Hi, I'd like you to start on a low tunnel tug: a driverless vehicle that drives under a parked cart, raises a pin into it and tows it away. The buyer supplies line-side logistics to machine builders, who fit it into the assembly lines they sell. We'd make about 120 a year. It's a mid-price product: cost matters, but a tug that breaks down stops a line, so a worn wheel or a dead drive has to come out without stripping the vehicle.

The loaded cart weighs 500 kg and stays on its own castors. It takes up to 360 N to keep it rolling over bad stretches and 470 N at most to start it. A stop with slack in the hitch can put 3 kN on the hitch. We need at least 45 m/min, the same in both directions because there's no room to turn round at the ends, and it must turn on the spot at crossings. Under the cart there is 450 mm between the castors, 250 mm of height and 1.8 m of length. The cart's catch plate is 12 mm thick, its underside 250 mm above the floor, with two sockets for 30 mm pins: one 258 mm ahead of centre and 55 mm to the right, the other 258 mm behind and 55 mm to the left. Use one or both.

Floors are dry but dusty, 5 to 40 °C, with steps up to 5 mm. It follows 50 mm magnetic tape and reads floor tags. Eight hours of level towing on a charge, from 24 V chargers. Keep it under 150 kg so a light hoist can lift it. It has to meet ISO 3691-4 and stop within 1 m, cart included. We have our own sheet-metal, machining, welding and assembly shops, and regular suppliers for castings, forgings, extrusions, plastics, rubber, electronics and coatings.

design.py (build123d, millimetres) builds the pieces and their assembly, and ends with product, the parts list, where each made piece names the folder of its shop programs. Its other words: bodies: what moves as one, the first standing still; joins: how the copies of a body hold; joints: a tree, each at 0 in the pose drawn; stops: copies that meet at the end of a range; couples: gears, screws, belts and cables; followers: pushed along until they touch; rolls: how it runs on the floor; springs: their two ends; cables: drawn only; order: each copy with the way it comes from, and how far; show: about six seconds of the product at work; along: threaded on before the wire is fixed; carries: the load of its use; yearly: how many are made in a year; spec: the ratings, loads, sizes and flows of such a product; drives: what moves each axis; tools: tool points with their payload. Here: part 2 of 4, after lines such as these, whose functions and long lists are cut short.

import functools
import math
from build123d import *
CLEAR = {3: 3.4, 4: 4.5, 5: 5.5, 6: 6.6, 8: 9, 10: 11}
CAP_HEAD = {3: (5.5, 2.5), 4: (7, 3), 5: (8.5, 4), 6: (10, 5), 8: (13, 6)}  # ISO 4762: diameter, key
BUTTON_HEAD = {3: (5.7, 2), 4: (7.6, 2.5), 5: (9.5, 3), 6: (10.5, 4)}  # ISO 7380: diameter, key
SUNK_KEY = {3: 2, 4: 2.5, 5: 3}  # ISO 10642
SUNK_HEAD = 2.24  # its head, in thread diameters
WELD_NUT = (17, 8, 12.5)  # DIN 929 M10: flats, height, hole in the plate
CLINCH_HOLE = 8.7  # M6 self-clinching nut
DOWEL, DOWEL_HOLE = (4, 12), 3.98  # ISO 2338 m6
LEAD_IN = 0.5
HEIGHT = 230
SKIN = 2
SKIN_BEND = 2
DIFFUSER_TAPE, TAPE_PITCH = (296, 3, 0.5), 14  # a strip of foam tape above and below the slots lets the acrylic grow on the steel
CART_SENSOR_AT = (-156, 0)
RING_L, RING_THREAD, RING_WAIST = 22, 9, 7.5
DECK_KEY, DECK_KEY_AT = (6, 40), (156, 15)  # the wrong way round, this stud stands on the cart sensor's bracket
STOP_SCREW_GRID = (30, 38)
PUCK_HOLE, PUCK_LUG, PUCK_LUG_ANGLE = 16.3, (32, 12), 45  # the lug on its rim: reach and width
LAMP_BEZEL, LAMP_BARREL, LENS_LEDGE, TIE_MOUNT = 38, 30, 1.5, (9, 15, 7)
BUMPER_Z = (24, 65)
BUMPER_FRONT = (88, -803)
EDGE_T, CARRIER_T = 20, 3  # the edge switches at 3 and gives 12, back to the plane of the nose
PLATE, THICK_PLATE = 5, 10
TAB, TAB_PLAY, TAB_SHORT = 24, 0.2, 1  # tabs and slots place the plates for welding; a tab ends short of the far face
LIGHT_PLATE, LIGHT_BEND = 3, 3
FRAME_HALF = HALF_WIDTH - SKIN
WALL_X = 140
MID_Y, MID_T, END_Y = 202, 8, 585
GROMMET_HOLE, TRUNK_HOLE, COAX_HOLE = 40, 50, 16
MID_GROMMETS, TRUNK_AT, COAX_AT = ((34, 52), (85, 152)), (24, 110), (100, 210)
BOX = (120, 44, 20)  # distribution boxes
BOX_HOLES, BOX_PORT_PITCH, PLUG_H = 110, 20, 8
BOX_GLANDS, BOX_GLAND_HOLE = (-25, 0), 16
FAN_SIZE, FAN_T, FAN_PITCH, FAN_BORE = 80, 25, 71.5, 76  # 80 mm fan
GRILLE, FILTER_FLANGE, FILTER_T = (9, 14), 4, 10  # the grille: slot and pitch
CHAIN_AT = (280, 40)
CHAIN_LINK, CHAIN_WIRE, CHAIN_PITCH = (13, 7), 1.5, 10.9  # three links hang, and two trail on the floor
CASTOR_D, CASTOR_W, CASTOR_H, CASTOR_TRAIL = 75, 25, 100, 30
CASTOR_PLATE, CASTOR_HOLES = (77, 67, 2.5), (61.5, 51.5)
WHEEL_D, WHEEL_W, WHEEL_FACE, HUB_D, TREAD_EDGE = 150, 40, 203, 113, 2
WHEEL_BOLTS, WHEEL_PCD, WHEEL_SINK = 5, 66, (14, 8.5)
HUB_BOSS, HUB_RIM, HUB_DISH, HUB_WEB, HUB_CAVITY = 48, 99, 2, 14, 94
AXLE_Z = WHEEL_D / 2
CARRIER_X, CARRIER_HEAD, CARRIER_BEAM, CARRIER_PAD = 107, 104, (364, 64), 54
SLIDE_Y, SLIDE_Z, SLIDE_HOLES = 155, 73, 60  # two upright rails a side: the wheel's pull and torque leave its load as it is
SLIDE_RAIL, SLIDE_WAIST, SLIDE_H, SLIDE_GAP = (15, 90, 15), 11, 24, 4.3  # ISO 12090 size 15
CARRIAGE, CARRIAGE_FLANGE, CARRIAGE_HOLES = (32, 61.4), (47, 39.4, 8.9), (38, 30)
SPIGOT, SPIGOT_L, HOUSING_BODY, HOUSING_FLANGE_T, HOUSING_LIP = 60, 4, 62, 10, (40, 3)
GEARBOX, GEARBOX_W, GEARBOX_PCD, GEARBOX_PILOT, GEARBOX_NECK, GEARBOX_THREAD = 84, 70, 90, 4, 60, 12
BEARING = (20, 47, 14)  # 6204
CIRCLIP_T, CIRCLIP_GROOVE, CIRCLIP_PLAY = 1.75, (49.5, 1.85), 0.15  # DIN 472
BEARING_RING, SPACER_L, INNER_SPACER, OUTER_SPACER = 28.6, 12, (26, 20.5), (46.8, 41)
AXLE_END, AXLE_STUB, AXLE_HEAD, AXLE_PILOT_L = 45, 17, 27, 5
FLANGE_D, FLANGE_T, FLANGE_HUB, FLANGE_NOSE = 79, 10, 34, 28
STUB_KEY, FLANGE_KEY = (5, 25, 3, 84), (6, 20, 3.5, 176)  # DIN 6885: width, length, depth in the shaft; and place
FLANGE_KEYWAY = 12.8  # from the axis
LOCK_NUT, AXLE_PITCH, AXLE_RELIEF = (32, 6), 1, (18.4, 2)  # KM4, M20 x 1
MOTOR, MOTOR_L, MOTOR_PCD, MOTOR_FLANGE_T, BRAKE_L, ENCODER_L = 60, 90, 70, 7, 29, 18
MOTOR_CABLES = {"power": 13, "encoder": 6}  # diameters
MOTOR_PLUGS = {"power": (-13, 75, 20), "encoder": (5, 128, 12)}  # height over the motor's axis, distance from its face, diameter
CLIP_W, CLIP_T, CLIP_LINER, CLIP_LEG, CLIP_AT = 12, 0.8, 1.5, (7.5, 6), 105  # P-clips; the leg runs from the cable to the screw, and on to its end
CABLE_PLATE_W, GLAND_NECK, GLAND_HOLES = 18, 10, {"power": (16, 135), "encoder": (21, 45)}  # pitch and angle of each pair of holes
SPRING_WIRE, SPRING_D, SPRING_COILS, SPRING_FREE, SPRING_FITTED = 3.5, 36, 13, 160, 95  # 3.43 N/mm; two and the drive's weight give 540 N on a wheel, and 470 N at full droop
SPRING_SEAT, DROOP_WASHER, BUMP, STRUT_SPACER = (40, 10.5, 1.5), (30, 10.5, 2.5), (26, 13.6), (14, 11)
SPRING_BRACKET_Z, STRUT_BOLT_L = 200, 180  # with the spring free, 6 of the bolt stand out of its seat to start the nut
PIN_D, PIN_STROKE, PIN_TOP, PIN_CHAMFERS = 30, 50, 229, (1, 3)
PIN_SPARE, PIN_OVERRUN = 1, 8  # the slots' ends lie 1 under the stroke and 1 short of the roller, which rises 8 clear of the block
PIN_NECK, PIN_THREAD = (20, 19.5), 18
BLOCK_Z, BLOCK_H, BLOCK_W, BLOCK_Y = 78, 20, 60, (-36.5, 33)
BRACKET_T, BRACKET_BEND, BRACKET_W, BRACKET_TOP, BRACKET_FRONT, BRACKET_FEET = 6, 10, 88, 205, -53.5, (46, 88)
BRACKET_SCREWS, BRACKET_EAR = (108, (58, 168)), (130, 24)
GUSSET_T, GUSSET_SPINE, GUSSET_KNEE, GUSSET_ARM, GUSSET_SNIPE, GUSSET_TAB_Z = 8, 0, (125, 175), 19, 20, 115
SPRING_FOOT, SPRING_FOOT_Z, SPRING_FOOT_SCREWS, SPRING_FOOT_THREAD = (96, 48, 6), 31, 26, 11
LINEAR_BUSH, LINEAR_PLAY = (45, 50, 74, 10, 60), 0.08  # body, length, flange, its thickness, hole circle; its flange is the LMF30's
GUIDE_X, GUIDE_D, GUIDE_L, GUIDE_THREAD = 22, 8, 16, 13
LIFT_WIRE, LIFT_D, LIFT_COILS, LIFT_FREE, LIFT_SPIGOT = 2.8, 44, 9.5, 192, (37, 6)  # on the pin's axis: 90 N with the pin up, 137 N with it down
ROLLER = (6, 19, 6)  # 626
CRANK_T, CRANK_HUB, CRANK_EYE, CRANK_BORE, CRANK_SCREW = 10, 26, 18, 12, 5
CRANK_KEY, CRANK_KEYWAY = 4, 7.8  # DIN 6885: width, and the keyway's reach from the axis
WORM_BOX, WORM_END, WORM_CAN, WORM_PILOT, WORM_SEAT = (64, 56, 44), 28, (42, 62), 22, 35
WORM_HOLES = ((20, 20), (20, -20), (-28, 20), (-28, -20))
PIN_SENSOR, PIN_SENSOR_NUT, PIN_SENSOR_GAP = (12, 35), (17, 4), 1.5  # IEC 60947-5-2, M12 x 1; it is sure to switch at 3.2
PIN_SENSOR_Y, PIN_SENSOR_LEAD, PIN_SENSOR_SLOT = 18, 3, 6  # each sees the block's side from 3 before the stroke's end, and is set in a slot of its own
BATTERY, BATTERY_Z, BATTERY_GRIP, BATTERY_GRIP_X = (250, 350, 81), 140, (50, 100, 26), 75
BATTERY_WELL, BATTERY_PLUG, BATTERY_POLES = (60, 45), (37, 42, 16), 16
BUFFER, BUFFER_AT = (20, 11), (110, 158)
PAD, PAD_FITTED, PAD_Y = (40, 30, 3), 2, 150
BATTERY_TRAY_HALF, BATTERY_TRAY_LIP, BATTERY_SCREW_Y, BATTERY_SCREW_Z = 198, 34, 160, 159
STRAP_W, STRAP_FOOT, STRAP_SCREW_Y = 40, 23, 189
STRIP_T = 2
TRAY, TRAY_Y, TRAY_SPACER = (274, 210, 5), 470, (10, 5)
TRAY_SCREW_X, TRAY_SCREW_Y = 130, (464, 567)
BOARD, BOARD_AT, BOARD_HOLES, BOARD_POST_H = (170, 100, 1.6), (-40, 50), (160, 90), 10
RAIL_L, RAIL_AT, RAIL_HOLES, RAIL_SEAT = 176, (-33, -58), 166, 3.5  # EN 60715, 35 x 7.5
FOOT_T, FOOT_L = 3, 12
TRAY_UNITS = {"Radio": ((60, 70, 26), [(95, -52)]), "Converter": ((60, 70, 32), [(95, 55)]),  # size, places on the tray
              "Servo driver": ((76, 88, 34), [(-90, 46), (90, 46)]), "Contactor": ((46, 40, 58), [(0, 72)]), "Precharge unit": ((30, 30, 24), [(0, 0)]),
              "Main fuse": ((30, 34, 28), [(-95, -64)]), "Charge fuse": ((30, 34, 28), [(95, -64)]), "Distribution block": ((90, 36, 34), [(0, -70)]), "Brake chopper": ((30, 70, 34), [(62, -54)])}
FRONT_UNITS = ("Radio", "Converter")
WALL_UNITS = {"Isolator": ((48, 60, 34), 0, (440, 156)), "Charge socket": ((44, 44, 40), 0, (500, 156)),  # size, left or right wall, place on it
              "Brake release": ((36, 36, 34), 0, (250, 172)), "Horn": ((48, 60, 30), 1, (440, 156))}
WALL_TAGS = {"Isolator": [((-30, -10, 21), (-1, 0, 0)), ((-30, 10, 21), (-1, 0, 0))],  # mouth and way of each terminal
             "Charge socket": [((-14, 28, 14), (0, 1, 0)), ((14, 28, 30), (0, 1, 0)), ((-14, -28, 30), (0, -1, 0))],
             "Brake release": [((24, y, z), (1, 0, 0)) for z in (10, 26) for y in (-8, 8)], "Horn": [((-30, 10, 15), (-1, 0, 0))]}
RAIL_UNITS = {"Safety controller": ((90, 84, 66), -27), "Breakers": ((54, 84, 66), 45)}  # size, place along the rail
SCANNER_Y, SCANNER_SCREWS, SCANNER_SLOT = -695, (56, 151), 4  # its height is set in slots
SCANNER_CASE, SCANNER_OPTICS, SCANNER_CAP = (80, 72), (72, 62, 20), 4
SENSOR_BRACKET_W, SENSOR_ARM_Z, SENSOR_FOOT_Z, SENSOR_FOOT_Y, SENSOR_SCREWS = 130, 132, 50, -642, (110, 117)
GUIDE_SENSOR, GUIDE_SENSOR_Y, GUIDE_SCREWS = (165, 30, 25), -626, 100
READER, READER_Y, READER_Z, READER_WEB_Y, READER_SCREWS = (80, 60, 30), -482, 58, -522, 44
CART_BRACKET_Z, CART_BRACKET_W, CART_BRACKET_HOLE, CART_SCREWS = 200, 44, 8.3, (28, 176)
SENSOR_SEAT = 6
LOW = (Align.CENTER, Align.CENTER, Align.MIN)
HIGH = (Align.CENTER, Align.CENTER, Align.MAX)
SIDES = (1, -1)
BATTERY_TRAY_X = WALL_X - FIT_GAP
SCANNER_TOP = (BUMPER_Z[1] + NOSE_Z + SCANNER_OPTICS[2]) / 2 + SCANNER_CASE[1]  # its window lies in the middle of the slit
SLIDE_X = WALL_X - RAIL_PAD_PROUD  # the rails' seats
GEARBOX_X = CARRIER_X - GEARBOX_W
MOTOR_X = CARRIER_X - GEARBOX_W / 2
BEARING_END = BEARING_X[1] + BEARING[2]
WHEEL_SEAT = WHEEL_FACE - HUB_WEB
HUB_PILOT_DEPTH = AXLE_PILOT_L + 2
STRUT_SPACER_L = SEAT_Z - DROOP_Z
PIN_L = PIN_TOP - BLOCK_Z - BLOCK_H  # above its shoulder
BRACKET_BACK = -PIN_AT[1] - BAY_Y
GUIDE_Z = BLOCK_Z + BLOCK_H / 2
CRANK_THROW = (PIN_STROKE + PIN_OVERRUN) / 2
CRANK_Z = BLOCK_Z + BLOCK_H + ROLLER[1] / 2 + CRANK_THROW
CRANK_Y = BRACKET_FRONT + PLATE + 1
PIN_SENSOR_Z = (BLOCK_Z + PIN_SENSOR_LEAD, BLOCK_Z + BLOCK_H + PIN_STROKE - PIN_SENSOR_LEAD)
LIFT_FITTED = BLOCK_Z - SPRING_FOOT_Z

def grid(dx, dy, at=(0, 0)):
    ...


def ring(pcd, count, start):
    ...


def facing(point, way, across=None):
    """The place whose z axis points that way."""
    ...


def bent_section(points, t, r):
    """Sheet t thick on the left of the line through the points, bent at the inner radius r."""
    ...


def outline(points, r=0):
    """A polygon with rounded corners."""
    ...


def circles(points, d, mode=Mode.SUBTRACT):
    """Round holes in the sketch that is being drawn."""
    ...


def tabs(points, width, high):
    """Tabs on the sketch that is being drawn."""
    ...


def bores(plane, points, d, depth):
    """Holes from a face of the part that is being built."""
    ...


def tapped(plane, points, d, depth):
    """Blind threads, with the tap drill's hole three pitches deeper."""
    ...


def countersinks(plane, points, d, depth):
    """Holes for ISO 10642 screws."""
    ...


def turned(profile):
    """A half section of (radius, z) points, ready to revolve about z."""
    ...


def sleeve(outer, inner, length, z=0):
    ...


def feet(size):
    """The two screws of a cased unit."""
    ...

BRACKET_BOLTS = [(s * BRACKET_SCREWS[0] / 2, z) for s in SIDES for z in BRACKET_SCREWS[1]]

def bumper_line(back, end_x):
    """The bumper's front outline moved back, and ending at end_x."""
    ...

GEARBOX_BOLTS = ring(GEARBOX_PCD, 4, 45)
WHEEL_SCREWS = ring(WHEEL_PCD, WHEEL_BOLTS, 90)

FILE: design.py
def flange_profile():
    bore, nose, hub, rim, back = BEARING[0] / 2, FLANGE_NOSE / 2, FLANGE_HUB / 2, FLANGE_D / 2, WHEEL_SEAT - FLANGE_T
    return [(bore + LEAD_IN, BEARING_END), (nose, BEARING_END), (hub, BEARING_END + hub - nose), (hub, back), (rim - LEAD_IN, back), (rim, back + LEAD_IN), (rim, WHEEL_SEAT - LEAD_IN), (rim - LEAD_IN, WHEEL_SEAT),
            (bore + LEAD_IN, WHEEL_SEAT), (bore, WHEEL_SEAT - LEAD_IN), (bore, BEARING_END + LEAD_IN)]


def make_wheel_flange():
    with BuildPart() as flange:
        revolve(turned(flange_profile()))
        with Locations((FLANGE_KEYWAY / 2, 0, BEARING_END)):  # DIN 6885 keyway
            Box(FLANGE_KEYWAY, FLANGE_KEY[0], WHEEL_SEAT - BEARING_END, align=LOW, mode=Mode.SUBTRACT)
        bores(Plane.XY.offset(WHEEL_SEAT), WHEEL_SCREWS, 8, FLANGE_T)
    return flange.part


def make_inner_spacer():
    return sleeve(*INNER_SPACER, SPACER_L)


def make_outer_spacer():
    return sleeve(*OUTER_SPACER, SPACER_L)


def hub_profile():
    back, rim, boss, dish, cavity, bore = WHEEL_FACE - WHEEL_W, HUB_D / 2, HUB_BOSS / 2, HUB_RIM / 2, HUB_CAVITY / 2, AXLE_HEAD / 2
    return [(0, WHEEL_SEAT + HUB_PILOT_DEPTH), (bore, WHEEL_SEAT + HUB_PILOT_DEPTH), (bore, WHEEL_SEAT + LEAD_IN), (bore + LEAD_IN, WHEEL_SEAT), (cavity, WHEEL_SEAT), (cavity, back + 1), (cavity + 1, back), (rim, back),
            (rim, WHEEL_FACE), (dish, WHEEL_FACE), (dish - HUB_DISH, WHEEL_FACE - HUB_DISH), (boss, WHEEL_FACE - HUB_DISH), (boss - HUB_DISH, WHEEL_FACE), (0, WHEEL_FACE)]


def make_wheel_hub():
    with BuildPart() as hub:
        revolve(turned(hub_profile()))
        bores(Plane.XY.offset(WHEEL_FACE), WHEEL_SCREWS, CLEAR[8], HUB_WEB)
        bores(Plane.XY.offset(WHEEL_FACE), WHEEL_SCREWS, *WHEEL_SINK)
    return hub.part


def make_wheel_tread():
    with BuildPart() as tread:
        add(sleeve(WHEEL_D, HUB_D, WHEEL_W, WHEEL_FACE - WHEEL_W))
        fillet(tread.edges().filter_by(GeomType.CIRCLE).group_by(SortBy.RADIUS)[-1], TREAD_EDGE)
    return tread.part


def make_suspension_spring():
    return sleeve(SPRING_D, SPRING_D - 2 * SPRING_WIRE, SPRING_FITTED)


def make_strut_spacer():  # the strut's nut is drawn down on it, so it sets the preload and both stops
    return sleeve(*STRUT_SPACER, STRUT_SPACER_L)


def clip_rise(kind):
    """Height of a cable's axis over the face that its P-clip is screwed to."""
    return MOTOR_CABLES[kind] / 2 + CLIP_LINER + CLIP_T


CABLE_PLATE_BOLTS = [p for p in GEARBOX_BOLTS if p[0] < 0]
CLIP_SCREWS = {kind: (-CLIP_AT, high + math.copysign(MOTOR_CABLES[kind] / 2 + CLIP_LEG[0], high)) for kind, (high, _, _) in MOTOR_PLUGS.items()}


def make_cable_plate():  # on the gearbox's inner face; it carries the clips of both motor cables
    (root, reach), (low, high), edge = CABLE_PLATE_BOLTS[0], (y for _, y in CLIP_SCREWS.values()), CABLE_PLATE_W / 2
    corners = [(root + edge, -reach - edge), (root + edge, reach + edge), (root - edge, reach + edge), (-CLIP_AT - edge, high + edge), (-CLIP_AT - edge, low - edge), (root - edge, -reach - edge)]
    with BuildPart() as plate:
        with BuildSketch():
            add(outline(corners, 5))
            circles(CABLE_PLATE_BOLTS, CLEAR[6])
            circles(CLIP_SCREWS.values(), 5)
        extrude(amount=LIGHT_PLATE)
    return plate.part


# ======== Tow pin module: z is the pin's axis, +y points to the middle bulkhead

def pin_profile():
    pin, neck, foot, (lead, tip) = PIN_D / 2, (PIN_NECK[0] - 0.04) / 2, -PIN_NECK[1], PIN_CHAMFERS
    return [(0, foot), (neck - lead, foot), (neck, foot + lead), (neck, 0), (pin - LEAD_IN, 0), (pin, LEAD_IN), (pin, PIN_L - tip), (pin - tip, PIN_L), (0, PIN_L)]


def make_tow_pin():
    """Its shoulder, z = 0, stands on the block, and a screw draws it down."""
    with BuildPart() as pin:
        revolve(turned(pin_profile()))
        tapped(Plane.XY.offset(-PIN_NECK[1]).reverse(), [(0, 0)], 8, PIN_THREAD)
    return pin.part


BACK_LEG = Plane((0, BRACKET_BACK - BRACKET_T, 0), (1, 0, 0), (0, -1, 0))  # its inner face
FRONT_LEG = Plane((0, BRACKET_FRONT + PLATE, 0), (-1, 0, 0), (0, 1, 0))  # its inner face
GUSSET_X = (BRACKET_W - GUSSET_T) / 2
FOOT_SCREWS = grid(2 * GUSSET_X, SPRING_FOOT_SCREWS)


def make_pin_bracket():
    with BuildPart() as bracket:
        with BuildSketch(Plane.YZ):
            add(bent_section([(BRACKET_BACK, BRACKET_FEET[0]), (BRACKET_BACK, BRACKET_TOP), (BRACKET_FRONT, BRACKET_TOP)], BRACKET_T, BRACKET_BEND))
        extrude(amount=BRACKET_W / 2, both=True)
        with BuildSketch(BACK_LEG):  # ears, whose screws are reached from the open bay
            with Locations(*[(0, z) for z in BRACKET_SCREWS[1]]):
                RectangleRounded(*BRACKET_EAR, 8)
        extrude(amount=-BRACKET_T)
        bores(Plane.XY.offset(BRACKET_TOP), [(0, 0)], LINEAR_BUSH[0], BRACKET_T)
        bores(Plane.XY.offset(BRACKET_TOP), ring(LINEAR_BUSH[4], 4, 45), 6, BRACKET_T)
        with BuildSketch(BACK_LEG):
            with Locations(*[(s * GUIDE_X, GUIDE_Z + CRANK_THROW - PIN_SPARE) for s in SIDES]):  # these slots keep the block from turning
                SlotOverall(2 * CRANK_THROW + GUIDE_D, GUIDE_D + 0.6, rotation=90)
            with Locations(*[(s * GUSSET_X, GUSSET_TAB_Z) for s in SIDES]):  # notches for the gussets' tabs
                Rectangle(GUSSET_T, TAB + TAB_PLAY)
        extrude(amount=-BRACKET_T, mode=Mode.SUBTRACT)
        bores(BACK_LEG, BRACKET_BOLTS, CLEAR[8], BRACKET_T)
    return bracket.part


def make_pin_gusset():
    """Ties the bracket's top, its back and the motor plate, and reaches under the block; the pin's two sensors stand in its slots."""
    front, back, top, foot, toe = FRONT_LEG.origin.Y, BACK_LEG.origin.Y, BRACKET_TOP - BRACKET_T, SPRING_FOOT_Z, -SPRING_FOOT[1] / 2
    with BuildPart() as gusset:
        with BuildSketch():
            Polygon((toe, foot), (back - GUSSET_SNIPE, foot), (back, foot + GUSSET_SNIPE), (back, top - GUSSET_SNIPE), (back - GUSSET_SNIPE, top), (front, top), (front, GUSSET_KNEE[1]),
                    (GUSSET_SPINE, GUSSET_KNEE[0]), (GUSSET_SPINE, foot + GUSSET_ARM), (toe, foot + GUSSET_ARM), align=None)
            fillet([v for v in vertices() if abs(v.X - GUSSET_SPINE) < 1], 10)
            tabs([(back, GUSSET_TAB_Z)], 2 * (BRACKET_T - TAB_SHORT), TAB)
            with Locations(*[(PIN_SENSOR_Y, z) for z in PIN_SENSOR_Z]):
                SlotCenterToCenter(PIN_SENSOR_SLOT, PIN_SENSOR[0] + 0.4, rotation=90, mode=Mode.SUBTRACT)
        extrude(amount=GUSSET_T)
        tapped(Plane((0, foot, GUSSET_T / 2), (1, 0, 0), (0, -1, 0)), [(s * SPRING_FOOT_SCREWS / 2, 0) for s in SIDES], 5, SPRING_FOOT_THREAD)
    return gusset.part


def make_motor_plate():
    """Welded under the front edge of the pin bracket; its inner face lies on z = 0."""
    low, top = BRACKET_FEET[1], BRACKET_TOP - BRACKET_T
    with BuildPart() as plate:
        with BuildSketch():
            with Locations((0, (low + top) / 2)):
                Rectangle(BRACKET_W, top - low)
            fillet(vertices().group_by(Axis.Y)[0], 10)
            circles([(0, CRANK_Z)], WORM_PILOT + 0.2)
            circles([(across, CRANK_Z + along) for along, across in WORM_HOLES], 5)
        extrude(amount=-PLATE)
    return plate.part


def make_spring_foot():
    """Screwed under the gussets; its lower face lies on z = 0."""
    with BuildPart() as foot:
        with BuildSketch():
            RectangleRounded(*SPRING_FOOT[:2], 5)
            circles([(0, 0)], 8)
        extrude(amount=SPRING_FOOT[2])
        countersinks(Plane.XY.reverse(), FOOT_SCREWS, 5, SPRING_FOOT[2])
    return foot.part


def make_spring_spigot():
    """Centres an end of the lift spring."""
    return sleeve(LIFT_SPIGOT[0], CLEAR[8], LIFT_SPIGOT[1])


def make_pin_block():
    with BuildPart() as block:
        with Locations((0, sum(BLOCK_Y) / 2, 0)):
            Box(BLOCK_W, BLOCK_Y[1] - BLOCK_Y[0], BLOCK_H, align=LOW)
        bores(Plane.XY.offset(BLOCK_H), [(0, 0)], PIN_NECK[0], BLOCK_H)
        chamfer(block.edges().filter_by(GeomType.CIRCLE).sort_by(Axis.Z)[-1], LEAD_IN)
        tapped(Plane.XZ.offset(-BLOCK_Y[1]).reverse(), [(s * GUIDE_X, -BLOCK_H / 2) for s in SIDES], 6, GUIDE_THREAD)
    return block.part


def crank_blank():
    with BuildPart() as blank:
        with BuildSketch():
            with Locations(((CRANK_THROW + CRANK_EYE / 2 - CRANK_HUB / 2) / 2, 0)):
                SlotOverall(CRANK_THROW + CRANK_EYE / 2 + CRANK_HUB / 2, CRANK_HUB)
            circles([(0, 0)], CRANK_BORE)
            circles([(CRANK_THROW, 0)], ROLLER[0])
        extrude(amount=CRANK_T)
    return blank.part


def make_crank():
    """Turns about z; roller and keyway lie on +x, the set screw comes from -x."""
    with BuildPart() as crank:
        add(crank_blank())
        with Locations((CRANK_KEYWAY / 2, 0)):
            Box(CRANK_KEYWAY, CRANK_KEY, CRANK_T, align=LOW, mode=Mode.SUBTRACT)
        bores(Plane((-CRANK_HUB / 2, 0, CRANK_T / 2), z_dir=(-1, 0, 0)), [(0, 0)], CRANK_SCREW, CRANK_HUB / 2)
    return crank.part


def make_lift_spring():
    return sleeve(LIFT_D, LIFT_D - 2 * LIFT_WIRE, LIFT_FITTED)


# ======== Trays, brackets and the control board

def make_battery_tray():
    """A channel between the frame walls, its floor's top on z = 0."""
    half, lip = BATTERY_TRAY_X, BATTERY_TRAY_LIP - LIGHT_PLATE
    with BuildPart() as tray:
        with BuildSketch(Plane.XZ):
            add(bent_section([(-half, lip), (-half, -LIGHT_PLATE), (half, -LIGHT_PLATE), (half, lip)], LIGHT_PLATE, LIGHT_BEND))
        extrude(amount=BATTERY_TRAY_HALF, both=True)
        bores(Plane.YZ.offset(half), [(s * BATTERY_SCREW_Y, BATTERY_SCREW_Z - BATTERY_Z) for s in SIDES], CLINCH_HOLE, 2 * half)
        bores(Plane.XY, [(0, s * STRAP_SCREW_Y) for s in SIDES], CLINCH_HOLE, LIGHT_PLATE)
    return tray.part


def make_battery_strap():
    leg, foot, top = BATTERY[1] / 2 + 1, BATTERY[1] / 2 + STRAP_FOOT, BATTERY[2] + PAD_FITTED
    with BuildPart() as strap:
        with BuildSketch(Plane.YZ):
            add(bent_section([(-foot, 0), (-leg, 0), (-leg, top), (leg, top), (leg, 0), (foot, 0)], STRIP_T, SKIN_BEND))
        extrude(amount=STRAP_W / 2, both=True)
        bores(Plane.XY.offset(STRIP_T), [(0, s * STRAP_SCREW_Y) for s in SIDES], CLEAR[6] + 0.4, STRIP_T)
    return strap.part


def unit_feet(name):
    """Where the screws of a unit stand on its tray."""
    size, places = TRAY_UNITS[name]
    return [(x + dx, y + dy) for x, y in places for dx, dy in feet(size)]


FRONT_FEET = [p for name in FRONT_UNITS for p in unit_feet(name)]
REAR_FEET = [p for name in TRAY_UNITS if name not in FRONT_UNITS for p in unit_feet(name)]
RAIL_SCREWS = [(RAIL_AT[0] + s * RAIL_HOLES / 2, RAIL_AT[1]) for s in SIDES]
BOARD_SCREWS = [(k * BOARD_HOLES[0] / 2, s * BOARD_HOLES[1] / 2) for k in (-1, 0, 1) for s in SIDES]


def electrical_tray(toward):
    """A plate on the castor deck at that end (-1 front, 1 rear), its top on z = 0; it lifts out wired, and spreads the heat of its units."""
    with BuildPart() as tray:
        with BuildSketch():
            RectangleRounded(*TRAY[:2], 5)
            circles([(s * TRAY_SCREW_X, toward * (y - TRAY_Y)) for s in SIDES for y in TRAY_SCREW_Y], CLEAR[5])
        extrude(amount=-TRAY[2])
    return tray.part


def make_control_tray():
    with BuildPart() as tray:
        add(electrical_tray(-1))
        bores(Plane.XY, FRONT_FEET + RAIL_SCREWS, 4, TRAY[2])
        bores(Plane.XY, [(BOARD_AT[0] + x, BOARD_AT[1] + y) for x, y in BOARD_SCREWS], 3, TRAY[2])
    return tray.part


def make_power_tray():
    with BuildPart() as tray:
        add(electrical_tray(1))
        bores(Plane.XY, REAR_FEET, 4, TRAY[2])
    return tray.part


def make_control_board():
    with BuildPart() as board:
        with BuildSketch():
            RectangleRounded(*BOARD[:2], 3)
            circles(BOARD_SCREWS, 3.2)
        extrude(amount=BOARD[2])
    return board.part


def make_sensor_bracket():
    """Holds the scanner in front of the end bulkhead and the guide sensor under it, clear of steel."""
    face = -END_Y - PLATE
    with BuildPart() as bracket:
        with BuildSketch(Plane.YZ):
            add(bent_section([(SENSOR_FOOT_Y, SENSOR_FOOT_Z), (face, SENSOR_FOOT_Z), (face, SENSOR_ARM_Z + LIGHT_PLATE), (SCANNER_Y + LIGHT_PLATE, SENSOR_ARM_Z + LIGHT_PLATE), (SCANNER_Y + LIGHT_PLATE, SCANNER_SCREWS[1] + 10)], LIGHT_PLATE, LIGHT_BEND))
        extrude(amount=SENSOR_BRACKET_W / 2, both=True)
        bores(Plane.XZ.offset(LIGHT_PLATE - face), [(s * SENSOR_SCREWS[0] / 2, SENSOR_SCREWS[1]) for s in SIDES], CLEAR[5], LIGHT_PLATE)
        with BuildSketch(Plane.XZ.offset(-SCANNER_Y)):
            with Locations(*[(s * SCANNER_SCREWS[0] / 2, SCANNER_SCREWS[1]) for s in SIDES]):
                SlotCenterToCenter(SCANNER_SLOT, CLEAR[5], rotation=90)
        extrude(amount=-LIGHT_PLATE, mode=Mode.SUBTRACT)
        bores(Plane.XY.offset(SENSOR_FOOT_Z + LIGHT_PLATE), [(s * GUIDE_SCREWS / 2, GUIDE_SENSOR_Y) for s in SIDES], CLEAR[4], LIGHT_PLATE)
    return bracket.part


def make_reader_bracket():
    with BuildPart() as bracket:
        with BuildSketch(Plane.YZ):
            add(bent_section([(READER_WEB_Y - 34, CASTOR_H - LIGHT_PLATE), (READER_WEB_Y, CASTOR_H - LIGHT_PLATE), (READER_WEB_Y, READER_Z), (READER_Y + 15, READER_Z)], LIGHT_PLATE, LIGHT_BEND))
        extrude(amount=READER_SCREWS / 2 + 10, both=True)
        bores(Plane.XY.offset(CASTOR_H), [(s * READER_SCREWS / 2, READER_WEB_Y - 22) for s in SIDES], CLEAR[5], LIGHT_PLATE)
        bores(Plane.XY.offset(READER_Z + LIGHT_PLATE), [(s * READER_SCREWS / 2, READER_Y) for s in SIDES], CLEAR[4], LIGHT_PLATE)
    return bracket.part


def make_cart_sensor_bracket():
    """Its foot bears on the right wall's outer face, and its shelf reaches outward."""
    wall = -WALL_X - PLATE
    with BuildPart() as bracket:
        with BuildSketch(Plane.XZ):
            add(bent_section([(wall, CART_SCREWS[1] - 8), (wall, CART_BRACKET_Z), (CART_SENSOR_AT[0] - 14, CART_BRACKET_Z)], STRIP_T, SKIN_BEND))
        extrude(amount=CART_BRACKET_W / 2, both=True)
        bores(Plane.YZ.offset(wall), [(s * CART_SCREWS[0] / 2, CART_SCREWS[1]) for s in SIDES], CLEAR[4], STRIP_T)
        bores(Plane.XY.offset(CART_BRACKET_Z), [CART_SENSOR_AT], CART_BRACKET_HOLE, STRIP_T)
    return bracket.part


# ======== Standard parts

def key_socket(key, top, depth):
    """A hexagon socket in the part that is being built."""
    with BuildSketch(Plane.XY.offset(top)) as socket:
        RegularPolygon(key / 2, 6, major_radius=False)
    extrude(socket.sketch, amount=-depth, mode=Mode.SUBTRACT)


def shank(d, length):
    tip = min(0.12 * d, 0.6)
    return [(0, -length), (d / 2 - tip, -length), (d / 2, tip - length)]


@functools.cache
def cap_screw(d, length):
    head, key = CAP_HEAD[d]
    with BuildPart() as screw:
        revolve(turned([*shank(d, length), (d / 2, 0), (head / 2, 0), (head / 2, 0.9 * d), (head / 2 - 0.1 * d, d), (0, d)]))
        key_socket(key, d, 0.55 * d)
    return screw.part


@functools.cache
def button_screw(d, length):
    head, key = BUTTON_HEAD[d]
    high = 0.55 * d
    with BuildPart() as screw:
        with BuildSketch(Plane.XZ):
            with BuildLine():
                Polyline((0.38 * d + 0.1, high), (0, high), *shank(d, length), (d / 2, 0), (head / 2, 0), (head / 2, 0.15 * high))
                RadiusArc((head / 2, 0.15 * high), (0.38 * d + 0.1, high), -0.6 * head)
            make_face()
        revolve()
        key_socket(key, high, 0.6 * high)
    return screw.part


@functools.cache
def sunk_screw(d, length):
    head = SUNK_HEAD * d / 2
    with BuildPart() as screw:
        revolve(turned([*shank(d, length), (d / 2, d / 2 - head), (head, 0), (0, 0)]))
        key_socket(SUNK_KEY[d], 0, 0.44 * d)
    return screw.part


@functools.cache
def set_screw(d, length):
    with BuildPart() as screw:
        revolve(turned([*shank(d, length), (d / 2, 0), (0, 0)]))
        key_socket(d / 2, 0, 0.39 * length)
    return screw.part


@functools.cache
def nut(d, flats, high, z=0, collar=0):
    with BuildPart() as part:
        with BuildSketch(Plane.XY.offset(z)):
            RegularPolygon(flats / 2, 6, major_radius=False)
        extrude(amount=high)
        if collar:  # nylon insert
            with Locations((0, 0, z + high)):
                Cone(0.47 * flats, 0.4 * flats, collar, align=LOW)
        Cylinder(d / 2, 2 * (abs(z) + high + collar), mode=Mode.SUBTRACT)
    return part.part


@functools.cache
def standoff(high, stud):
    """M3 hexagon spacer, male and female."""
    with BuildPart() as post:
        with BuildSketch():
            RegularPolygon(2.75, 6, major_radius=False)
        extrude(amount=high)
        Cylinder(1.5, stud, align=HIGH)
        bores(Plane.XY.offset(high), [(0, 0)], 3, 7)
    return post.part


def make_clinch_nut():
    with BuildPart() as part:
        revolve(turned([(3, -0.9), (CLINCH_HOLE / 2, -0.9), (CLINCH_HOLE / 2, 0), (5.5, 0), (5.5, 4), (3, 4)]))
    return part.part


def make_circlip():
    """DIN 472, sprung into its groove; its gap is at -y."""
    outer = CIRCLIP_GROOVE[0] / 2
    with BuildPart() as clip:
        with BuildSketch():
            Circle(outer)
            circles([(0, -0.9)], 2 * outer - 7)
            circles([(s * 6.4, 3.6 - outer) for s in SIDES], 5.4, Mode.ADD)
            Circle(outer, mode=Mode.INTERSECT)
            Rectangle(7.3, 2 * outer, align=(Align.CENTER, Align.MAX), mode=Mode.SUBTRACT)
            circles([(s * 6.4, 3.9 - outer) for s in SIDES], 2.5)
        extrude(amount=CIRCLIP_T)
    return clip.part


def make_buffer():
    with BuildPart() as buffer:
        Cone(0.42 * BUFFER[0], BUFFER[0] / 2, BUFFER[1], align=HIGH)
    return buffer.part


def make_diffuser_tape():
    with BuildPart() as tape:
        with BuildSketch():
            Rectangle(*DIFFUSER_TAPE[:2])
        extrude(amount=-DIFFUSER_TAPE[2])
    return tape.part


def make_foam_pad():
    """At its free thickness, below z = 0."""
    with BuildPart() as pad:
        Box(*PAD, align=HIGH)
    return pad.part


def make_strut_bolt():
    """ISO 4017 M10."""
    with BuildPart() as bolt:
        revolve(turned([*shank(10, STRUT_BOLT_L), (5, 0), (0, 0)]))
        with BuildSketch():
            RegularPolygon(8, 6, major_radius=False)
        extrude(amount=6.4)
    return bolt.part


def make_dowel():
    with BuildPart() as dowel:
        Cylinder(DOWEL[0] / 2, DOWEL[1], align=LOW)
        chamfer(dowel.edges().filter_by(GeomType.CIRCLE), 0.4)
    return dowel.part


def p_clip(kind):
    """A lined band round a cable that runs along y, over the origin; its legs lie on z = 0 and point to +x."""
    d, rise = MOTOR_CABLES[kind], clip_rise(kind)
    screw = d / 2 + CLIP_LEG[0]
    with BuildPart() as clip:
        with BuildSketch(Plane.XZ):
            Rectangle(screw + CLIP_LEG[1], 2 * CLIP_T, align=(Align.MIN, Align.MIN))
            circles([(0, rise)], 2 * rise, Mode.ADD)
            circles([(0, rise)], d)
        extrude(amount=CLIP_W / 2, both=True)
        fillet(clip.edges().filter_by(Axis.Z).group_by(Axis.X)[-1], 0.4 * CLIP_W)
        bores(Plane.XY.offset(2 * CLIP_T), [(screw, 0)], 5.3, 2 * CLIP_T)
    return clip.part


def make_guide_screw():
    """ISO 7379 shoulder screw."""
    with BuildPart() as screw:
        revolve(turned([*shank(6, 11), (3, 0), (GUIDE_D / 2, 0), (GUIDE_D / 2, GUIDE_L), (6.5, GUIDE_L), (6.5, GUIDE_L + 5.5), (0, GUIDE_L + 5.5)]))
        key_socket(4, GUIDE_L + 5.5, 3.3)
    return screw.part


def make_weld_nut():
    """DIN 929 M10, below z = 0; its pilot stands in the plate."""
    with BuildPart() as part:
        add(nut(10, *WELD_NUT[:2], -WELD_NUT[1]))
        add(sleeve(WELD_NUT[2] - 0.1, 10, 1))
    return part.part


def make_weld_stud():
    """ISO 13918 PT, below z = 0."""
    d, length = DECK_KEY
    with BuildPart() as stud:
        revolve(turned([*shank(d, length), (d / 2, -1), (d / 2 + 0.75, -1), (d / 2 + 0.75, 0), (0, 0)]))
    return stud.part


def parallel_key(size):
    with BuildPart() as key:
        with BuildSketch():
            SlotOverall(size[1], size[0], rotation=90)
        extrude(amount=size[0])
    return key.part


def make_lock_nut():
    with BuildPart() as part:
        revolve(turned([(BEARING[0] / 2, 0), (LOCK_NUT[0] / 2, 0), (LOCK_NUT[0] / 2, LOCK_NUT[1] - 1.5), (13, LOCK_NUT[1]), (BEARING[0] / 2, LOCK_NUT[1])]))
        with PolarLocations(LOCK_NUT[0] / 2, 4):
            Box(4, 4, LOCK_NUT[1], align=LOW, mode=Mode.SUBTRACT)
    return part.part


@functools.cache
def grommet(hole, plate):
    """The plate lies from z = 0 up."""
    r, lip = hole / 2, 0.57 * hole
    with BuildPart() as part:
        revolve(turned([(r - 3, -2), (lip, -2), (lip, 0), (r, 0), (r, plate), (lip, plate), (lip, plate + 2), (r - 3, plate + 2)]))
    return part.part


def make_blanking_grommet():
    with BuildPart() as part:
        add(grommet(GROMMET_HOLE, MID_T))
        Cylinder(GROMMET_HOLE / 2, 2, align=HIGH)
    return part.part


def gland_holes(kind):
    pitch, angle = GLAND_HOLES[kind]
    return ring(pitch, 2, angle)


def make_motor_gland():
    """Split, so that it closes round cables with their plugs on; its neck grips them."""
    with BuildPart() as gland:
        add(grommet(GROMMET_HOLE, MID_T))
        with Locations((0, 0, -2)):
            Cylinder(GROMMET_HOLE / 2 - 1, MID_T + GLAND_NECK + 2, align=LOW)
        for kind, d in MOTOR_CABLES.items():
            bores(Plane.XY.offset(MID_T + GLAND_NECK), gland_holes(kind), d, MID_T + GLAND_NECK + 2)
    return gland.part


def make_tie_mount():
    """A saddle for a cable tie, below z = 0."""
    with BuildPart() as mount:
        Box(*TIE_MOUNT, align=HIGH)
        with Locations((0, 0, -TIE_MOUNT[2] + 2)):
            Box(TIE_MOUNT[0], 5, 1.5, mode=Mode.SUBTRACT)
        bores(Plane.XY, [(0, 0)], 3, 4)
    return mount.part


def make_linear_bush():
    """Plain, not with balls: the cart's pull tilts the pin in it."""
    (body, length, flange, flange_t, pcd), bore = LINEAR_BUSH, (PIN_D + LINEAR_PLAY) / 2
    with BuildPart() as bush:
        revolve(turned([(bore, flange_t - length), (body / 2 - 1, flange_t - length), (body / 2, flange_t - length + 1), (body / 2, 0), (flange / 2, 0), (flange / 2, flange_t), (bore, flange_t)]))
        with Locations(*[(x, y, flange_t) for x, y in ring(pcd, 4, 45)]):
            CounterBoreHole(CLEAR[6] / 2, 5.5, 6.1, flange_t)
    return bush.part

# ======== Bought units

def make_castor_plate():
    with BuildPart() as plate:
        with BuildSketch():
            RectangleRounded(*CASTOR_PLATE[:2], 6)
            circles(grid(*CASTOR_HOLES), 8.2)
        extrude(amount=-CASTOR_PLATE[2])
        revolve(turned([(0, -CASTOR_PLATE[2]), (18, -CASTOR_PLATE[2]), (23, -6.8), (5, -6.8), (5, -14.1), (7.4, -14.1), (4.8, -16.5), (0, -16.5)]))  # upper race and king pin
    return plate.part


CASTOR_AXLE = Plane((0, CASTOR_TRAIL, CASTOR_D / 2 - CASTOR_H), (0, 1, 0), (1, 0, 0))


def make_castor_fork():
    crown, axle = -11.5, CASTOR_AXLE.origin.Z
    with BuildPart() as fork:
        with BuildSketch(Plane.XZ):
            add(bent_section([(18.5, axle - 12), (18.5, crown), (-18.5, crown), (-18.5, axle - 12)], 2.5, 3.5))
        extrude(amount=CASTOR_D, both=True)
        with BuildSketch(Plane.YZ):
            add(outline([(-25, crown + 5), (-25, crown - 8), (CASTOR_TRAIL - 6, axle - 10), (CASTOR_TRAIL + 13, axle - 10), (25, crown + 5)], 4))
        extrude(amount=CASTOR_D, both=True, mode=Mode.INTERSECT)
        with Locations((0, 0, crown)):  # lower race
            Cone(25, 23, 4.6, align=LOW)
            Cylinder(5.1, 12, mode=Mode.SUBTRACT)
        with Locations(CASTOR_AXLE):  # axle bolt and its nut
            Cylinder(4, 37)
        with BuildSketch(CASTOR_AXLE.offset(18.5), CASTOR_AXLE.offset(-23.8)):
            RegularPolygon(6.5, 6, major_radius=False)
        extrude(amount=5.3)
    return fork.part


def make_castor_wheel():
    with BuildPart() as wheel:
        with Locations(CASTOR_AXLE):
            Cylinder(CASTOR_D / 2, CASTOR_W)
        fillet(wheel.edges().filter_by(GeomType.CIRCLE), 4)
        with Locations(CASTOR_AXLE):
            with Locations((0, 0, CASTOR_W / 2), (0, 0, -CASTOR_W / 2)):
                Cylinder(25, 15, mode=Mode.SUBTRACT)
            Cylinder(14, CASTOR_W)  # hub, with two ball bearings
            Cylinder(6, 31.6)
            Cylinder(4.1, 32, mode=Mode.SUBTRACT)
    return wheel.part


def slide_section(more):
    """A profile rail's section, made larger all round; its foot lies on y = 0."""
    half, waist, top = SLIDE_RAIL[0] / 2 + more, SLIDE_WAIST / 2 + more, SLIDE_RAIL[2] + more
    side = [(half, 0), (half, 5 + more), (waist, 7 + more), (waist, 9 - more), (half, 11 - more), (half, top)]
    return outline([*side, *[(-x, z) for x, z in side[::-1]]])


def make_slide_rail():
    """Along y, its foot on z = 0."""
    with BuildPart() as rail:
        with BuildSketch(Plane.XZ):
            add(slide_section(0))
        extrude(amount=SLIDE_RAIL[1] / 2, both=True)
        bores(Plane.XY.reverse(), [(0, s * SLIDE_HOLES / 2) for s in SIDES], 5, 8)
    return rail.part


def make_slide_carriage():
    with BuildPart() as carriage:
        with Locations((0, 0, SLIDE_GAP)):
            Box(*CARRIAGE, SLIDE_H - SLIDE_GAP - 1, align=LOW)
        with Locations((0, 0, SLIDE_H)):
            Box(*CARRIAGE_FLANGE, align=HIGH)
        with BuildSketch(Plane.XZ):
            add(slide_section(0.05))
        extrude(amount=CARRIAGE[1], both=True, mode=Mode.SUBTRACT)
        bores(Plane.XY.offset(SLIDE_H), grid(*CARRIAGE_HOLES), 5, CARRIAGE_FLANGE[2])
    return carriage.part


MOTOR_FACE = Plane((-GEARBOX_NECK, 0, MOTOR_X), (0, 0, -1), (-1, 0, 0))  # in the drive module; x points to the middle of the vehicle
MOTOR_SCREWS = ring(MOTOR_PCD, 4, 45)


def make_gearbox_case():
    with BuildPart() as case:
        with BuildSketch(Plane.XY.offset(GEARBOX_X)):
            RectangleRounded(GEARBOX, GEARBOX, 8)
        extrude(amount=GEARBOX_W)
        with BuildSketch(MOTOR_FACE):
            RectangleRounded(MOTOR, MOTOR, 5)
        extrude(amount=GEARBOX / 2 - GEARBOX_NECK)
        add(sleeve(SPIGOT - 0.04, HOUSING_LIP[0], GEARBOX_PILOT, CARRIER_X))  # pilot: it centres the case in the carrier
        bores(Plane.XY.offset(CARRIER_X - 10), [(0, 0)], 66, GEARBOX_W - 20)
        bores(Plane.XY.offset(CARRIER_X), [(0, 0)], 30.1, GEARBOX_W)
        bores(Plane.XY.offset(CARRIER_X), [(0, 0)], HOUSING_LIP[0], 2)
        for face in (Plane.XY.offset(CARRIER_X), Plane.XY.offset(GEARBOX_X).reverse()):  # it is tapped on both sides
            bores(face, GEARBOX_BOLTS, 6, GEARBOX_THREAD)
        bores(MOTOR_FACE, [(0, 0)], 50, 4)  # 60 mm servo flange
        bores(MOTOR_FACE, [(0, 0)], 22.1, 34)
        bores(MOTOR_FACE.offset(-10), [(0, 0)], 32.1, 12)  # the pinion's bearing
        bores(MOTOR_FACE, MOTOR_SCREWS, 5, 12)
    return case.part


def make_gearbox_output():
    low, high = GEARBOX_X, CARRIER_X
    with BuildPart() as shaft:
        revolve(turned([(AXLE_STUB / 2, low), (15, low), (15, low + 10.1), (31, low + 10.1), (31, MOTOR_X - 11.5), (15, MOTOR_X - 11.5), (15, high - 14), (18, high - 14), (18, high - 10.1), (15, high - 10.1), (15, high - 2), (AXLE_STUB / 2, high - 2)]))
        with Locations((AXLE_STUB / 2, 0, low)):  # keyway
            Box(4.6, STUB_KEY[0], GEARBOX_W, align=LOW, mode=Mode.SUBTRACT)
    return shaft.part


def make_gearbox_input():
    """About the motor's face."""
    with BuildPart() as pinion:
        revolve(turned([(0, -44), (8, -44), (11, -34), (11, -21.9), (16, -21.9), (16, -10.1), (11, -10.1), (11, -5), (7, -5), (7, -31), (0, -31)]))
        with Locations((7, 0, -5)):  # keyway
            Box(4.6, 5, 24, align=HIGH, mode=Mode.SUBTRACT)
    return pinion.part


def plug_mouth(kind):
    """About the motor's face: the cable leaves its plug here, toward the gearbox and in line with its clip."""
    high, along, d = MOTOR_PLUGS[kind]
    return (MOTOR_X - GEARBOX_X + LIGHT_PLATE + clip_rise(kind), -high, along - 0.75 * d)


def angled_plug(kind):
    """A socket on the motor's side, with its angled plug, on the unit that is being built."""
    (x, y, z), (_, along, d) = plug_mouth(kind), MOTOR_PLUGS[kind]
    with Locations(Location((x, y, along), (0, 90, 0))):
        Cylinder(0.35 * d, x - MOTOR / 3, align=HIGH)
    with Locations((x, y, z)):
        Cylinder(d / 2, 1.25 * d, align=LOW)


def make_motor_stator():
    with BuildPart() as stator:
        with BuildSketch():
            RectangleRounded(MOTOR, MOTOR, 5)
            circles(MOTOR_SCREWS, CLEAR[5])
        extrude(amount=MOTOR_FLANGE_T)
        Cylinder(MOTOR / 2 - 1, MOTOR_L, align=LOW)
        Cylinder(24.98, 3, align=HIGH)
        angled_plug("power")
        bores(Plane.XY.offset(MOTOR_L - 10), [(0, 0)], 31, MOTOR_L - 22)
        Cylinder(7.05, 2 * MOTOR_L, mode=Mode.SUBTRACT)
    return stator.part


def make_motor_rotor():
    with BuildPart() as rotor:
        revolve(turned([(0, -30), (6.5, -30), (7, -29.5), (7, 12.1), (15, 12.1), (15, MOTOR_L - 10.1), (7, MOTOR_L - 10.1), (7, MOTOR_L), (4, MOTOR_L), (4, MOTOR_L + 3), (20, MOTOR_L + 3), (20, MOTOR_L + 8),
                        (4, MOTOR_L + 8), (4, MOTOR_L + BRAKE_L + 6), (14, MOTOR_L + BRAKE_L + 6), (14, MOTOR_L + BRAKE_L + 7), (0, MOTOR_L + BRAKE_L + 7)]))  # shaft, magnets, brake disc, code disc
        with Locations((7, 0, -7)):  # key
            Box(4, 5, 20, align=HIGH)
    return rotor.part


def make_motor_brake():
    with BuildPart() as brake:
        revolve(turned([(21, MOTOR_L), (28, MOTOR_L), (28, MOTOR_L + BRAKE_L), (5, MOTOR_L + BRAKE_L), (5, MOTOR_L + 8.2), (21, MOTOR_L + 8.2)]))
    return brake.part


def make_motor_encoder():
    with BuildPart() as encoder:
        with Locations((0, 0, MOTOR_L + BRAKE_L)):
            Cylinder(26, ENCODER_L, align=LOW)
        angled_plug("encoder")
        bores(Plane.XY.offset(MOTOR_L + BRAKE_L + 12), [(0, 0)], 34, 12)
    return encoder.part


def make_worm_motor_case():
    """Its face lies on z = 0 and its motor toward -x."""
    length, width, high = WORM_BOX
    with BuildPart() as case:
        with BuildSketch():
            with Locations((WORM_END - length / 2, 0)):
                RectangleRounded(length, width, 3)
        extrude(amount=-high)
        Cylinder(WORM_PILOT / 2, 2, align=LOW)
        with Locations(Location((WORM_END - length, 0, -high / 2), (0, -90, 0))):
            Cylinder(WORM_CAN[0] / 2, WORM_CAN[1], align=LOW)
        Cylinder(CRANK_BORE / 2 + 0.05, 2 * high, mode=Mode.SUBTRACT)
        bores(Plane.XY, WORM_HOLES, CLEAR[5], high)
        bores(Plane.XY.offset(-WORM_SEAT), WORM_HOLES, 10, high)
    return case.part


def make_worm_motor_shaft():
    end = CRANK_Y + CRANK_T - BRACKET_FRONT
    with BuildPart() as shaft:
        revolve(turned([(0, -WORM_BOX[2]), (CRANK_BORE / 2, -WORM_BOX[2]), (CRANK_BORE / 2, end - LEAD_IN), (CRANK_BORE / 2 - LEAD_IN, end), (0, end)]))
        with Locations((LEAD_IN - CRANK_BORE / 2, 0, end - 1)):  # key
            Box(CRANK_KEY, CRANK_KEY, CRANK_T - 1, align=HIGH)
    return shaft.part


def make_ring_screw():
    """M10 screw whose ring folds flat. Tight, it holds the deck and lifts the vehicle; undone, it hangs in its cup and lifts the deck."""
    with BuildPart() as screw:
        revolve(turned([*shank(10, RING_L), (5, RING_THREAD - RING_L), (RING_WAIST / 2, RING_THREAD - RING_L), (RING_WAIST / 2, 0), (11, 0), (11, 6), (9.5, 7.5), (0, 7.5)]))
        with BuildSketch(Plane.XZ):
            with Locations((16, 4.9)):
                Circle(2.4)
        revolve()
        with Locations((0, 0, 4.9)):
            Box(4, 31, 3)
    return screw.part


def make_stop_body():
    """Collar on the panel, z = 0."""
    with BuildPart() as body:
        revolve(turned([(0, -SKIN), (11, -SKIN), (11, 0), (18, 0), (18, 3), (14, 3), (14, 12), (9.2, 12), (9.2, 4), (0, 4)]))
    return body.part


def make_stop_head():
    with BuildPart() as head:
        revolve(turned([(0, 9), (9, 9), (9, 17), (14.2, 17), (14.2, 8), (16.8, 8), (16.8, 29), (22, 31), (22, 37), (0, 37)]))
        fillet(head.edges().group_by(Axis.Z)[-1], 2.5)
    return head.part


def make_stop_contacts():
    """Its housing is screwed to the back of the panel."""
    with BuildPart() as contacts:
        with BuildSketch(Plane.XY.offset(-SKIN)):
            RectangleRounded(STOP_SCREW_GRID[0] + 8, STOP_SCREW_GRID[1] + 8, 4)
        extrude(amount=-9)
        with Locations((0, 0, -SKIN - 9)):
            Box(20, 38, 36, align=HIGH)
        bores(Plane.XY.offset(-SKIN), grid(*STOP_SCREW_GRID), 3, 7)
    return contacts.part


def make_button_body():
    with BuildPart() as body:
        revolve(turned([(0, -14), (11, -14), (11, 0), (14.75, 0), (14.75, 7), (13.75, 8), (11.35, 8), (11.35, 1), (0, 1)]))
    return body.part


def make_button_cap():
    with BuildPart() as cap:
        with Locations((0, 0, 8)):
            Cylinder(11.25, 4, align=HIGH)
    return cap.part


def make_contact_block():
    """Clips on behind a 22 mm button or key switch."""
    with BuildPart() as block:
        with Locations((0, 0, -14)):
            Box(29, 29, 6, align=HIGH)
            Box(36, 20, 28, align=HIGH)
    return block.part


def make_key_switch_body():
    with BuildPart() as body:
        revolve(turned([(0, -14), (11, -14), (11, 0), (14.75, 0), (14.75, 5), (13.5, 6), (9.5, 6), (9.5, 10), (0, 10)]))
    return body.part


def make_key_switch_cap():
    """Dust cap, with its hinge behind and its tab in front."""
    with BuildPart() as cap:
        revolve(turned([(0, 10), (9.5, 10), (9.5, 6), (13.5, 6), (13.5, 12), (11, 15), (0, 15.5)]))
        with Locations((0, 13.5, 6)):
            Box(10, 6, 7, align=LOW)
        with Locations((0, -13.5, 6)):
            Box(10, 8, 2.5, align=LOW)
    return cap.part


def make_antenna():
    with BuildPart() as puck:
        revolve(turned([(0, -14), (8, -14), (8, 0), (35, 0), (35, 5), (31, 8), (29, 20), (0, 20)]))
        fillet(puck.edges().group_by(Axis.Z)[-1], 2)
        with BuildSketch(Plane.XY.offset(5).rotated((0, 0, PUCK_LUG_ANGLE))):  # a lug on its rim
            RectangleRounded(*PUCK_LUG, 3, align=(Align.MIN, Align.CENTER))
        extrude(amount=15)
    return puck.part


def make_headlight():
    """LED projector; its bezel lies on z = 0."""
    r = LAMP_BEZEL / 2
    with BuildPart() as lamp:
        revolve(turned([(0, -24), (LAMP_BARREL / 2, -24), (LAMP_BARREL / 2, 0), (r, 0), (r, 4), (r - 1, 5), (r - 3, 5), (r - 9, 1), (0, 1)]))
        with Locations((0, 0, 1)):
            Cone(10, 6, 4, align=LOW)
    return lamp.part


def make_contact_edge():
    with BuildPart() as edge:
        extrude(bent_section(bumper_line(0, FRAME_HALF + 20), EDGE_T, CARRIER_T + LIGHT_BEND), amount=BUMPER_Z[1] - BUMPER_Z[0])
        Box(2 * FRAME_HALF - 0.4, -3 * BUMPER_FRONT[1], HEIGHT, mode=Mode.INTERSECT)
        chamfer([e for e in edge.edges().filter_by(Axis.Z, reverse=True) if e.length > 100 and any(abs(p.Y - BUMPER_FRONT[1]) < 3 for p in (e @ 0, e @ 1))], 1)
    return edge.part


def make_edge_socket():
    """Joins one tail of the contact edge to its lead; the terminator on the other tail has the same case. It hangs below z = 0."""
    with BuildPart() as socket:
        Cylinder(10, 22, align=HIGH)
        bores(Plane.XY, [(0, 0)], 6, 15)
    return socket.part


def make_scanner():
    """Upside down: its back lies on y = 0, its foot on z = 0, and its optics look out between nose and bumper."""
    (side, high), (wide, narrow, window) = SCANNER_CASE, SCANNER_OPTICS
    with BuildPart() as scanner:
        with BuildSketch():
            with Locations((0, -side / 2)):
                RectangleRounded(side, side, 8)
        extrude(amount=-high)
        with Locations((0, -side / 2, -high)):  # window and cap
            Cone(narrow / 2, wide / 2, window, align=HIGH)
            Cylinder(narrow / 2, window + SCANNER_CAP, align=HIGH)
        bores(Plane.XZ.reverse(), [(s * SCANNER_SCREWS[0] / 2, SCANNER_TOP - SCANNER_SCREWS[1]) for s in SIDES], 5, 9)
    return scanner.part


def hung_sensor(size, pitch):
    """A potted sensor that hangs below z = 0 on two M4 screws."""
    with BuildPart() as sensor:
        Box(*size, align=HIGH)
        fillet(sensor.edges().filter_by(Axis.Z), 3)
        with Locations(*[(s * pitch / 2, 0, -size[2]) for s in SIDES]):
            Cylinder(4, size[2] - SENSOR_SEAT, align=LOW, mode=Mode.SUBTRACT)
        bores(Plane.XY, [(s * pitch / 2, 0) for s in SIDES], CLEAR[4], size[2])
    return sensor.part


def barrel_sensor(d, length):
    """Its face lies on z = 0, and its lead leaves at the far end."""
    with BuildPart() as sensor:
        Cylinder(d / 2, length, align=HIGH)
        chamfer(sensor.edges().filter_by(GeomType.CIRCLE), 0.5)
    return sensor.part


def box_port(k):
    """The mouth of a distribution box's plug: ports 0 to 4 lie in the lower row."""
    return ((k % 5 - 2) * BOX_PORT_PITCH, (k // 5 - 0.5) * BOX_PORT_PITCH, BOX[2] + PLUG_H)


@functools.cache
def distribution_box(rear_glands):
    with BuildPart() as box:
        with BuildSketch():
            RectangleRounded(*BOX[:2], 4)
            circles([(s * BOX_HOLES / 2, 0) for s in SIDES], CLEAR[4])
        extrude(amount=BOX[2])
        with Locations(*[box_port(k) for k in range(10)]):
            Cylinder(7.5, PLUG_H, align=HIGH)
        if rear_glands:
            with Locations(*[(x, 0) for x in BOX_GLANDS]):
                Cylinder(7, PLATE + PLUG_H, align=HIGH)
    return box.part


def make_fan_frame():
    with BuildPart() as frame:
        with BuildSketch(Plane.XY, Plane.XY.offset(FAN_T - 4)):
            RectangleRounded(FAN_SIZE, FAN_SIZE, 3.5)
        extrude(amount=4)
        Cylinder(FAN_SIZE / 2 - 0.2, FAN_T, align=LOW)
        Cylinder(FAN_BORE / 2, FAN_T, align=LOW, mode=Mode.SUBTRACT)
        with GridLocations(FAN_PITCH - 4, FAN_PITCH - 4, 2, 2):  # closed corners
            Box(11.5, 11.5, FAN_T - 4, align=LOW)
        Cylinder(17.5, 3, align=LOW)
        with PolarLocations(0, 2, angular_range=180):  # struts
            Box(FAN_BORE + 1, 4, 3, align=LOW)
        Cylinder(1.5, 15, align=LOW)
        bores(Plane.XY.offset(FAN_T), grid(FAN_PITCH, FAN_PITCH), 4.3, FAN_T)
    return frame.part


def make_fan_guard():
    """A frame with a filter mat, which lies behind its ribs."""
    with BuildPart() as guard:
        with BuildSketch():
            RectangleRounded(FAN_SIZE, FAN_SIZE, 3.5)
            circles(grid(FAN_PITCH, FAN_PITCH), CLEAR[4])
        extrude(amount=FILTER_FLANGE)
        Cylinder(FAN_SIZE / 2, FILTER_T, align=LOW)
        with BuildSketch(Plane.XY.offset(FILTER_T)):
            Circle(FAN_BORE / 2)
            with GridLocations(0, GRILLE[1], 1, 5):
                Rectangle(FAN_BORE, 2, mode=Mode.SUBTRACT)
        extrude(amount=-2, mode=Mode.SUBTRACT)
    return guard.part


def make_fan_rotor():
    with BuildPart() as rotor:
        revolve(turned([(1.55, 3.2), (17.5, 3.2), (17.5, FAN_T - 2), (16, FAN_T - 0.5), (0, FAN_T - 0.5), (0, 15.2), (1.55, 15.2)]))
        with Locations((0, 0, FAN_T / 2 + 1)):
            with PolarLocations(25.5, 7):
                Box(20, 22, 1.2, rotation=(45, 0, 0))
    return rotor.part


BATTERY_SOCKET = (-MID_GROMMETS[1][0], BATTERY[1] / 2 - BATTERY_WELL[1], MID_GROMMETS[1][1] - BATTERY_Z)  # in line with the rear bulkhead's grommet


def make_battery():
    """Its plug stands in a well that is open at the top and at the back; drawn back by its handle, it lets the pack lift out."""
    x, y, z = BATTERY_SOCKET
    with BuildPart() as battery:
        Box(*BATTERY, align=LOW)
        fillet(battery.edges().filter_by(Axis.Z), 6)
        chamfer(battery.edges().group_by(Axis.Z)[-1], 2)
        with Locations(*[(s * BATTERY_GRIP_X, 0, BATTERY[2]) for s in SIDES]):  # sunk handles
            Box(*BATTERY_GRIP, align=HIGH, mode=Mode.SUBTRACT)
            Box(12, BATTERY_GRIP[1], 6, align=HIGH)
        with Locations((x, y + BATTERY_WELL[1] / 2)):
            Box(*BATTERY_WELL, BATTERY[2], align=LOW, mode=Mode.SUBTRACT)
        with Locations((x, y + BATTERY_PLUG[1] / 2, z)):  # plug and handle
            Box(*BATTERY_PLUG)
            Box(BATTERY_PLUG[0], 8, BATTERY[2] - 2 * z, align=LOW)
    return battery.part


def terminals(name):
    """The mouths of the plugs or terminals on top of a unit, in two rows."""
    length, width, high = (TRAY_UNITS.get(name) or RAIL_UNITS[name])[0]
    count = length // 15
    return [((k - (count - 1) / 2) * 15, s * (width / 2 - 9), high + 6) for s in (-1, 1) for k in range(count)]


def footed_case(size):
    with BuildPart() as case:
        Box(*size, align=LOW)
        fillet(case.edges().filter_by(Axis.Z), 2)
        with BuildSketch():
            RectangleRounded(20, size[1] + 2 * FOOT_L, 3)
            circles(feet(size), CLEAR[4])
        extrude(amount=FOOT_T)
    return case.part


def tray_unit(name):
    with BuildPart() as unit:
        add(footed_case(TRAY_UNITS[name][0]))
        with Locations(*terminals(name)):
            Cylinder(7 if name == "Servo driver" else 5.5, 6, align=HIGH)
    return unit.part


def wall_unit(name):
    """Stands on the outside of a wall, and ends inside the side panel."""
    size = WALL_UNITS[name][0]
    with BuildPart() as unit:
        add(footed_case(size))
        with Locations(*[facing(*tag) for tag in WALL_TAGS[name]]):
            Cylinder(5.5, 6, align=HIGH)
        with Locations((0, 0, size[2])):
            if name == "Charge socket":  # its mouth, under the shut flap
                Cylinder(16, 9, align=LOW)
                with Locations((0, 0, 9)):
                    Cylinder(18, 2.5, align=LOW)
                with Locations((0, 18, 0)):
                    Box(14, 6, 11.5, align=LOW)
            elif name == "Horn":
                Cone(12, 20, 10, align=LOW)
            else:  # a switch's handle
                Cylinder(3 * size[0] / 8, 4, align=LOW)
                Box(3 * size[0] / 4, 9, 17, align=LOW)
    return unit.part


def make_din_rail():
    with BuildPart() as rail:
        with BuildSketch(Plane.YZ):
            add(bent_section([(-17.5, 6.5), (-13.5, 6.5), (-13.5, 0), (13.5, 0), (13.5, 6.5), (17.5, 6.5)], 1, 0.8))
        extrude(amount=RAIL_L / 2, both=True)
        bores(Plane.XY.offset(1), [(s * RAIL_HOLES / 2, 0) for s in SIDES], CLEAR[4], 1)
    return rail.part


def rail_block(size):
    """A case that clips over the rail's lips; z = 0 is its foot."""
    with BuildPart() as block:
        Box(*size, align=LOW)
        with BuildSketch(Plane.YZ):
            Polygon((-17, 0), (17, 0), (17, 3), (17.5, 3), (17.5, 4), (-17.5, 4), (-17.5, 3), (-17, 3), align=None)
        extrude(amount=size[0], both=True, mode=Mode.SUBTRACT)
    return block.part


def rail_unit(name):
    with BuildPart() as unit:
        add(rail_block(RAIL_UNITS[name][0]))
        with Locations(*terminals(name)):
            Cylinder(5.5, 6, align=HIGH)
    return unit.part


def make_discharge_chain():
    """Hangs from an eye at the origin, toward -y, and trails on the floor toward +x."""
    long, wide = CHAIN_LINK
    lying = (wide + CHAIN_WIRE) / 2 * math.sin(math.radians(45)) - CHAIN_AT[1]
    links = [Plane((0, -11.5 - CHAIN_PITCH * k, wide / 2), (0, 1, 0), (0, 0, 1) if k % 2 else (1, 0, 0)) for k in range(3)]
    links += [Plane((long / 2 - CHAIN_WIRE + CHAIN_PITCH * k, lying, wide / 2), (1, 0, 0), (0, 1, s)) for k, s in enumerate(SIDES)]
    with BuildPart() as chain:
        with BuildSketch():
            SlotCenterToCenter(3, 11, rotation=90)
            circles([(0, 0)], CLEAR[5])
        extrude(amount=1.5)
        for middle in links:
            with BuildSketch(middle):
                SlotOverall(long, wide)
                SlotOverall(long - 2 * CHAIN_WIRE, wide - 2 * CHAIN_WIRE, mode=Mode.SUBTRACT)
            extrude(amount=CHAIN_WIRE / 2, both=True)
    return chain.part


# ======== Places. Lists give the front end's, or the left side's, before the other's.

ENDS = [Location(), Rot(0, 0, 180)]
UP, DOWN = (0, 0, 1), (0, 0, -1)
DRIVES = [end * Plane((0, 0, AXLE_Z), (0, 1, 0), (1, 0, 0)).location for end in ENDS]
CARRIAGES = [drive * Pos(s * SLIDE_Y, 0, SLIDE_X) * Rot(0, 180, 0) for drive in DRIVES for s in SIDES]
RAIL_PADS = [drive * Pos(s * SLIDE_Y, SLIDE_Z - AXLE_Z, SLIDE_X) * Rot(0, 0, 180 * (s < 0)) for drive in DRIVES for s in SIDES]
CABLE_PLATES = [drive * Pos(0, 0, GEARBOX_X - LIGHT_PLATE) for drive in DRIVES]
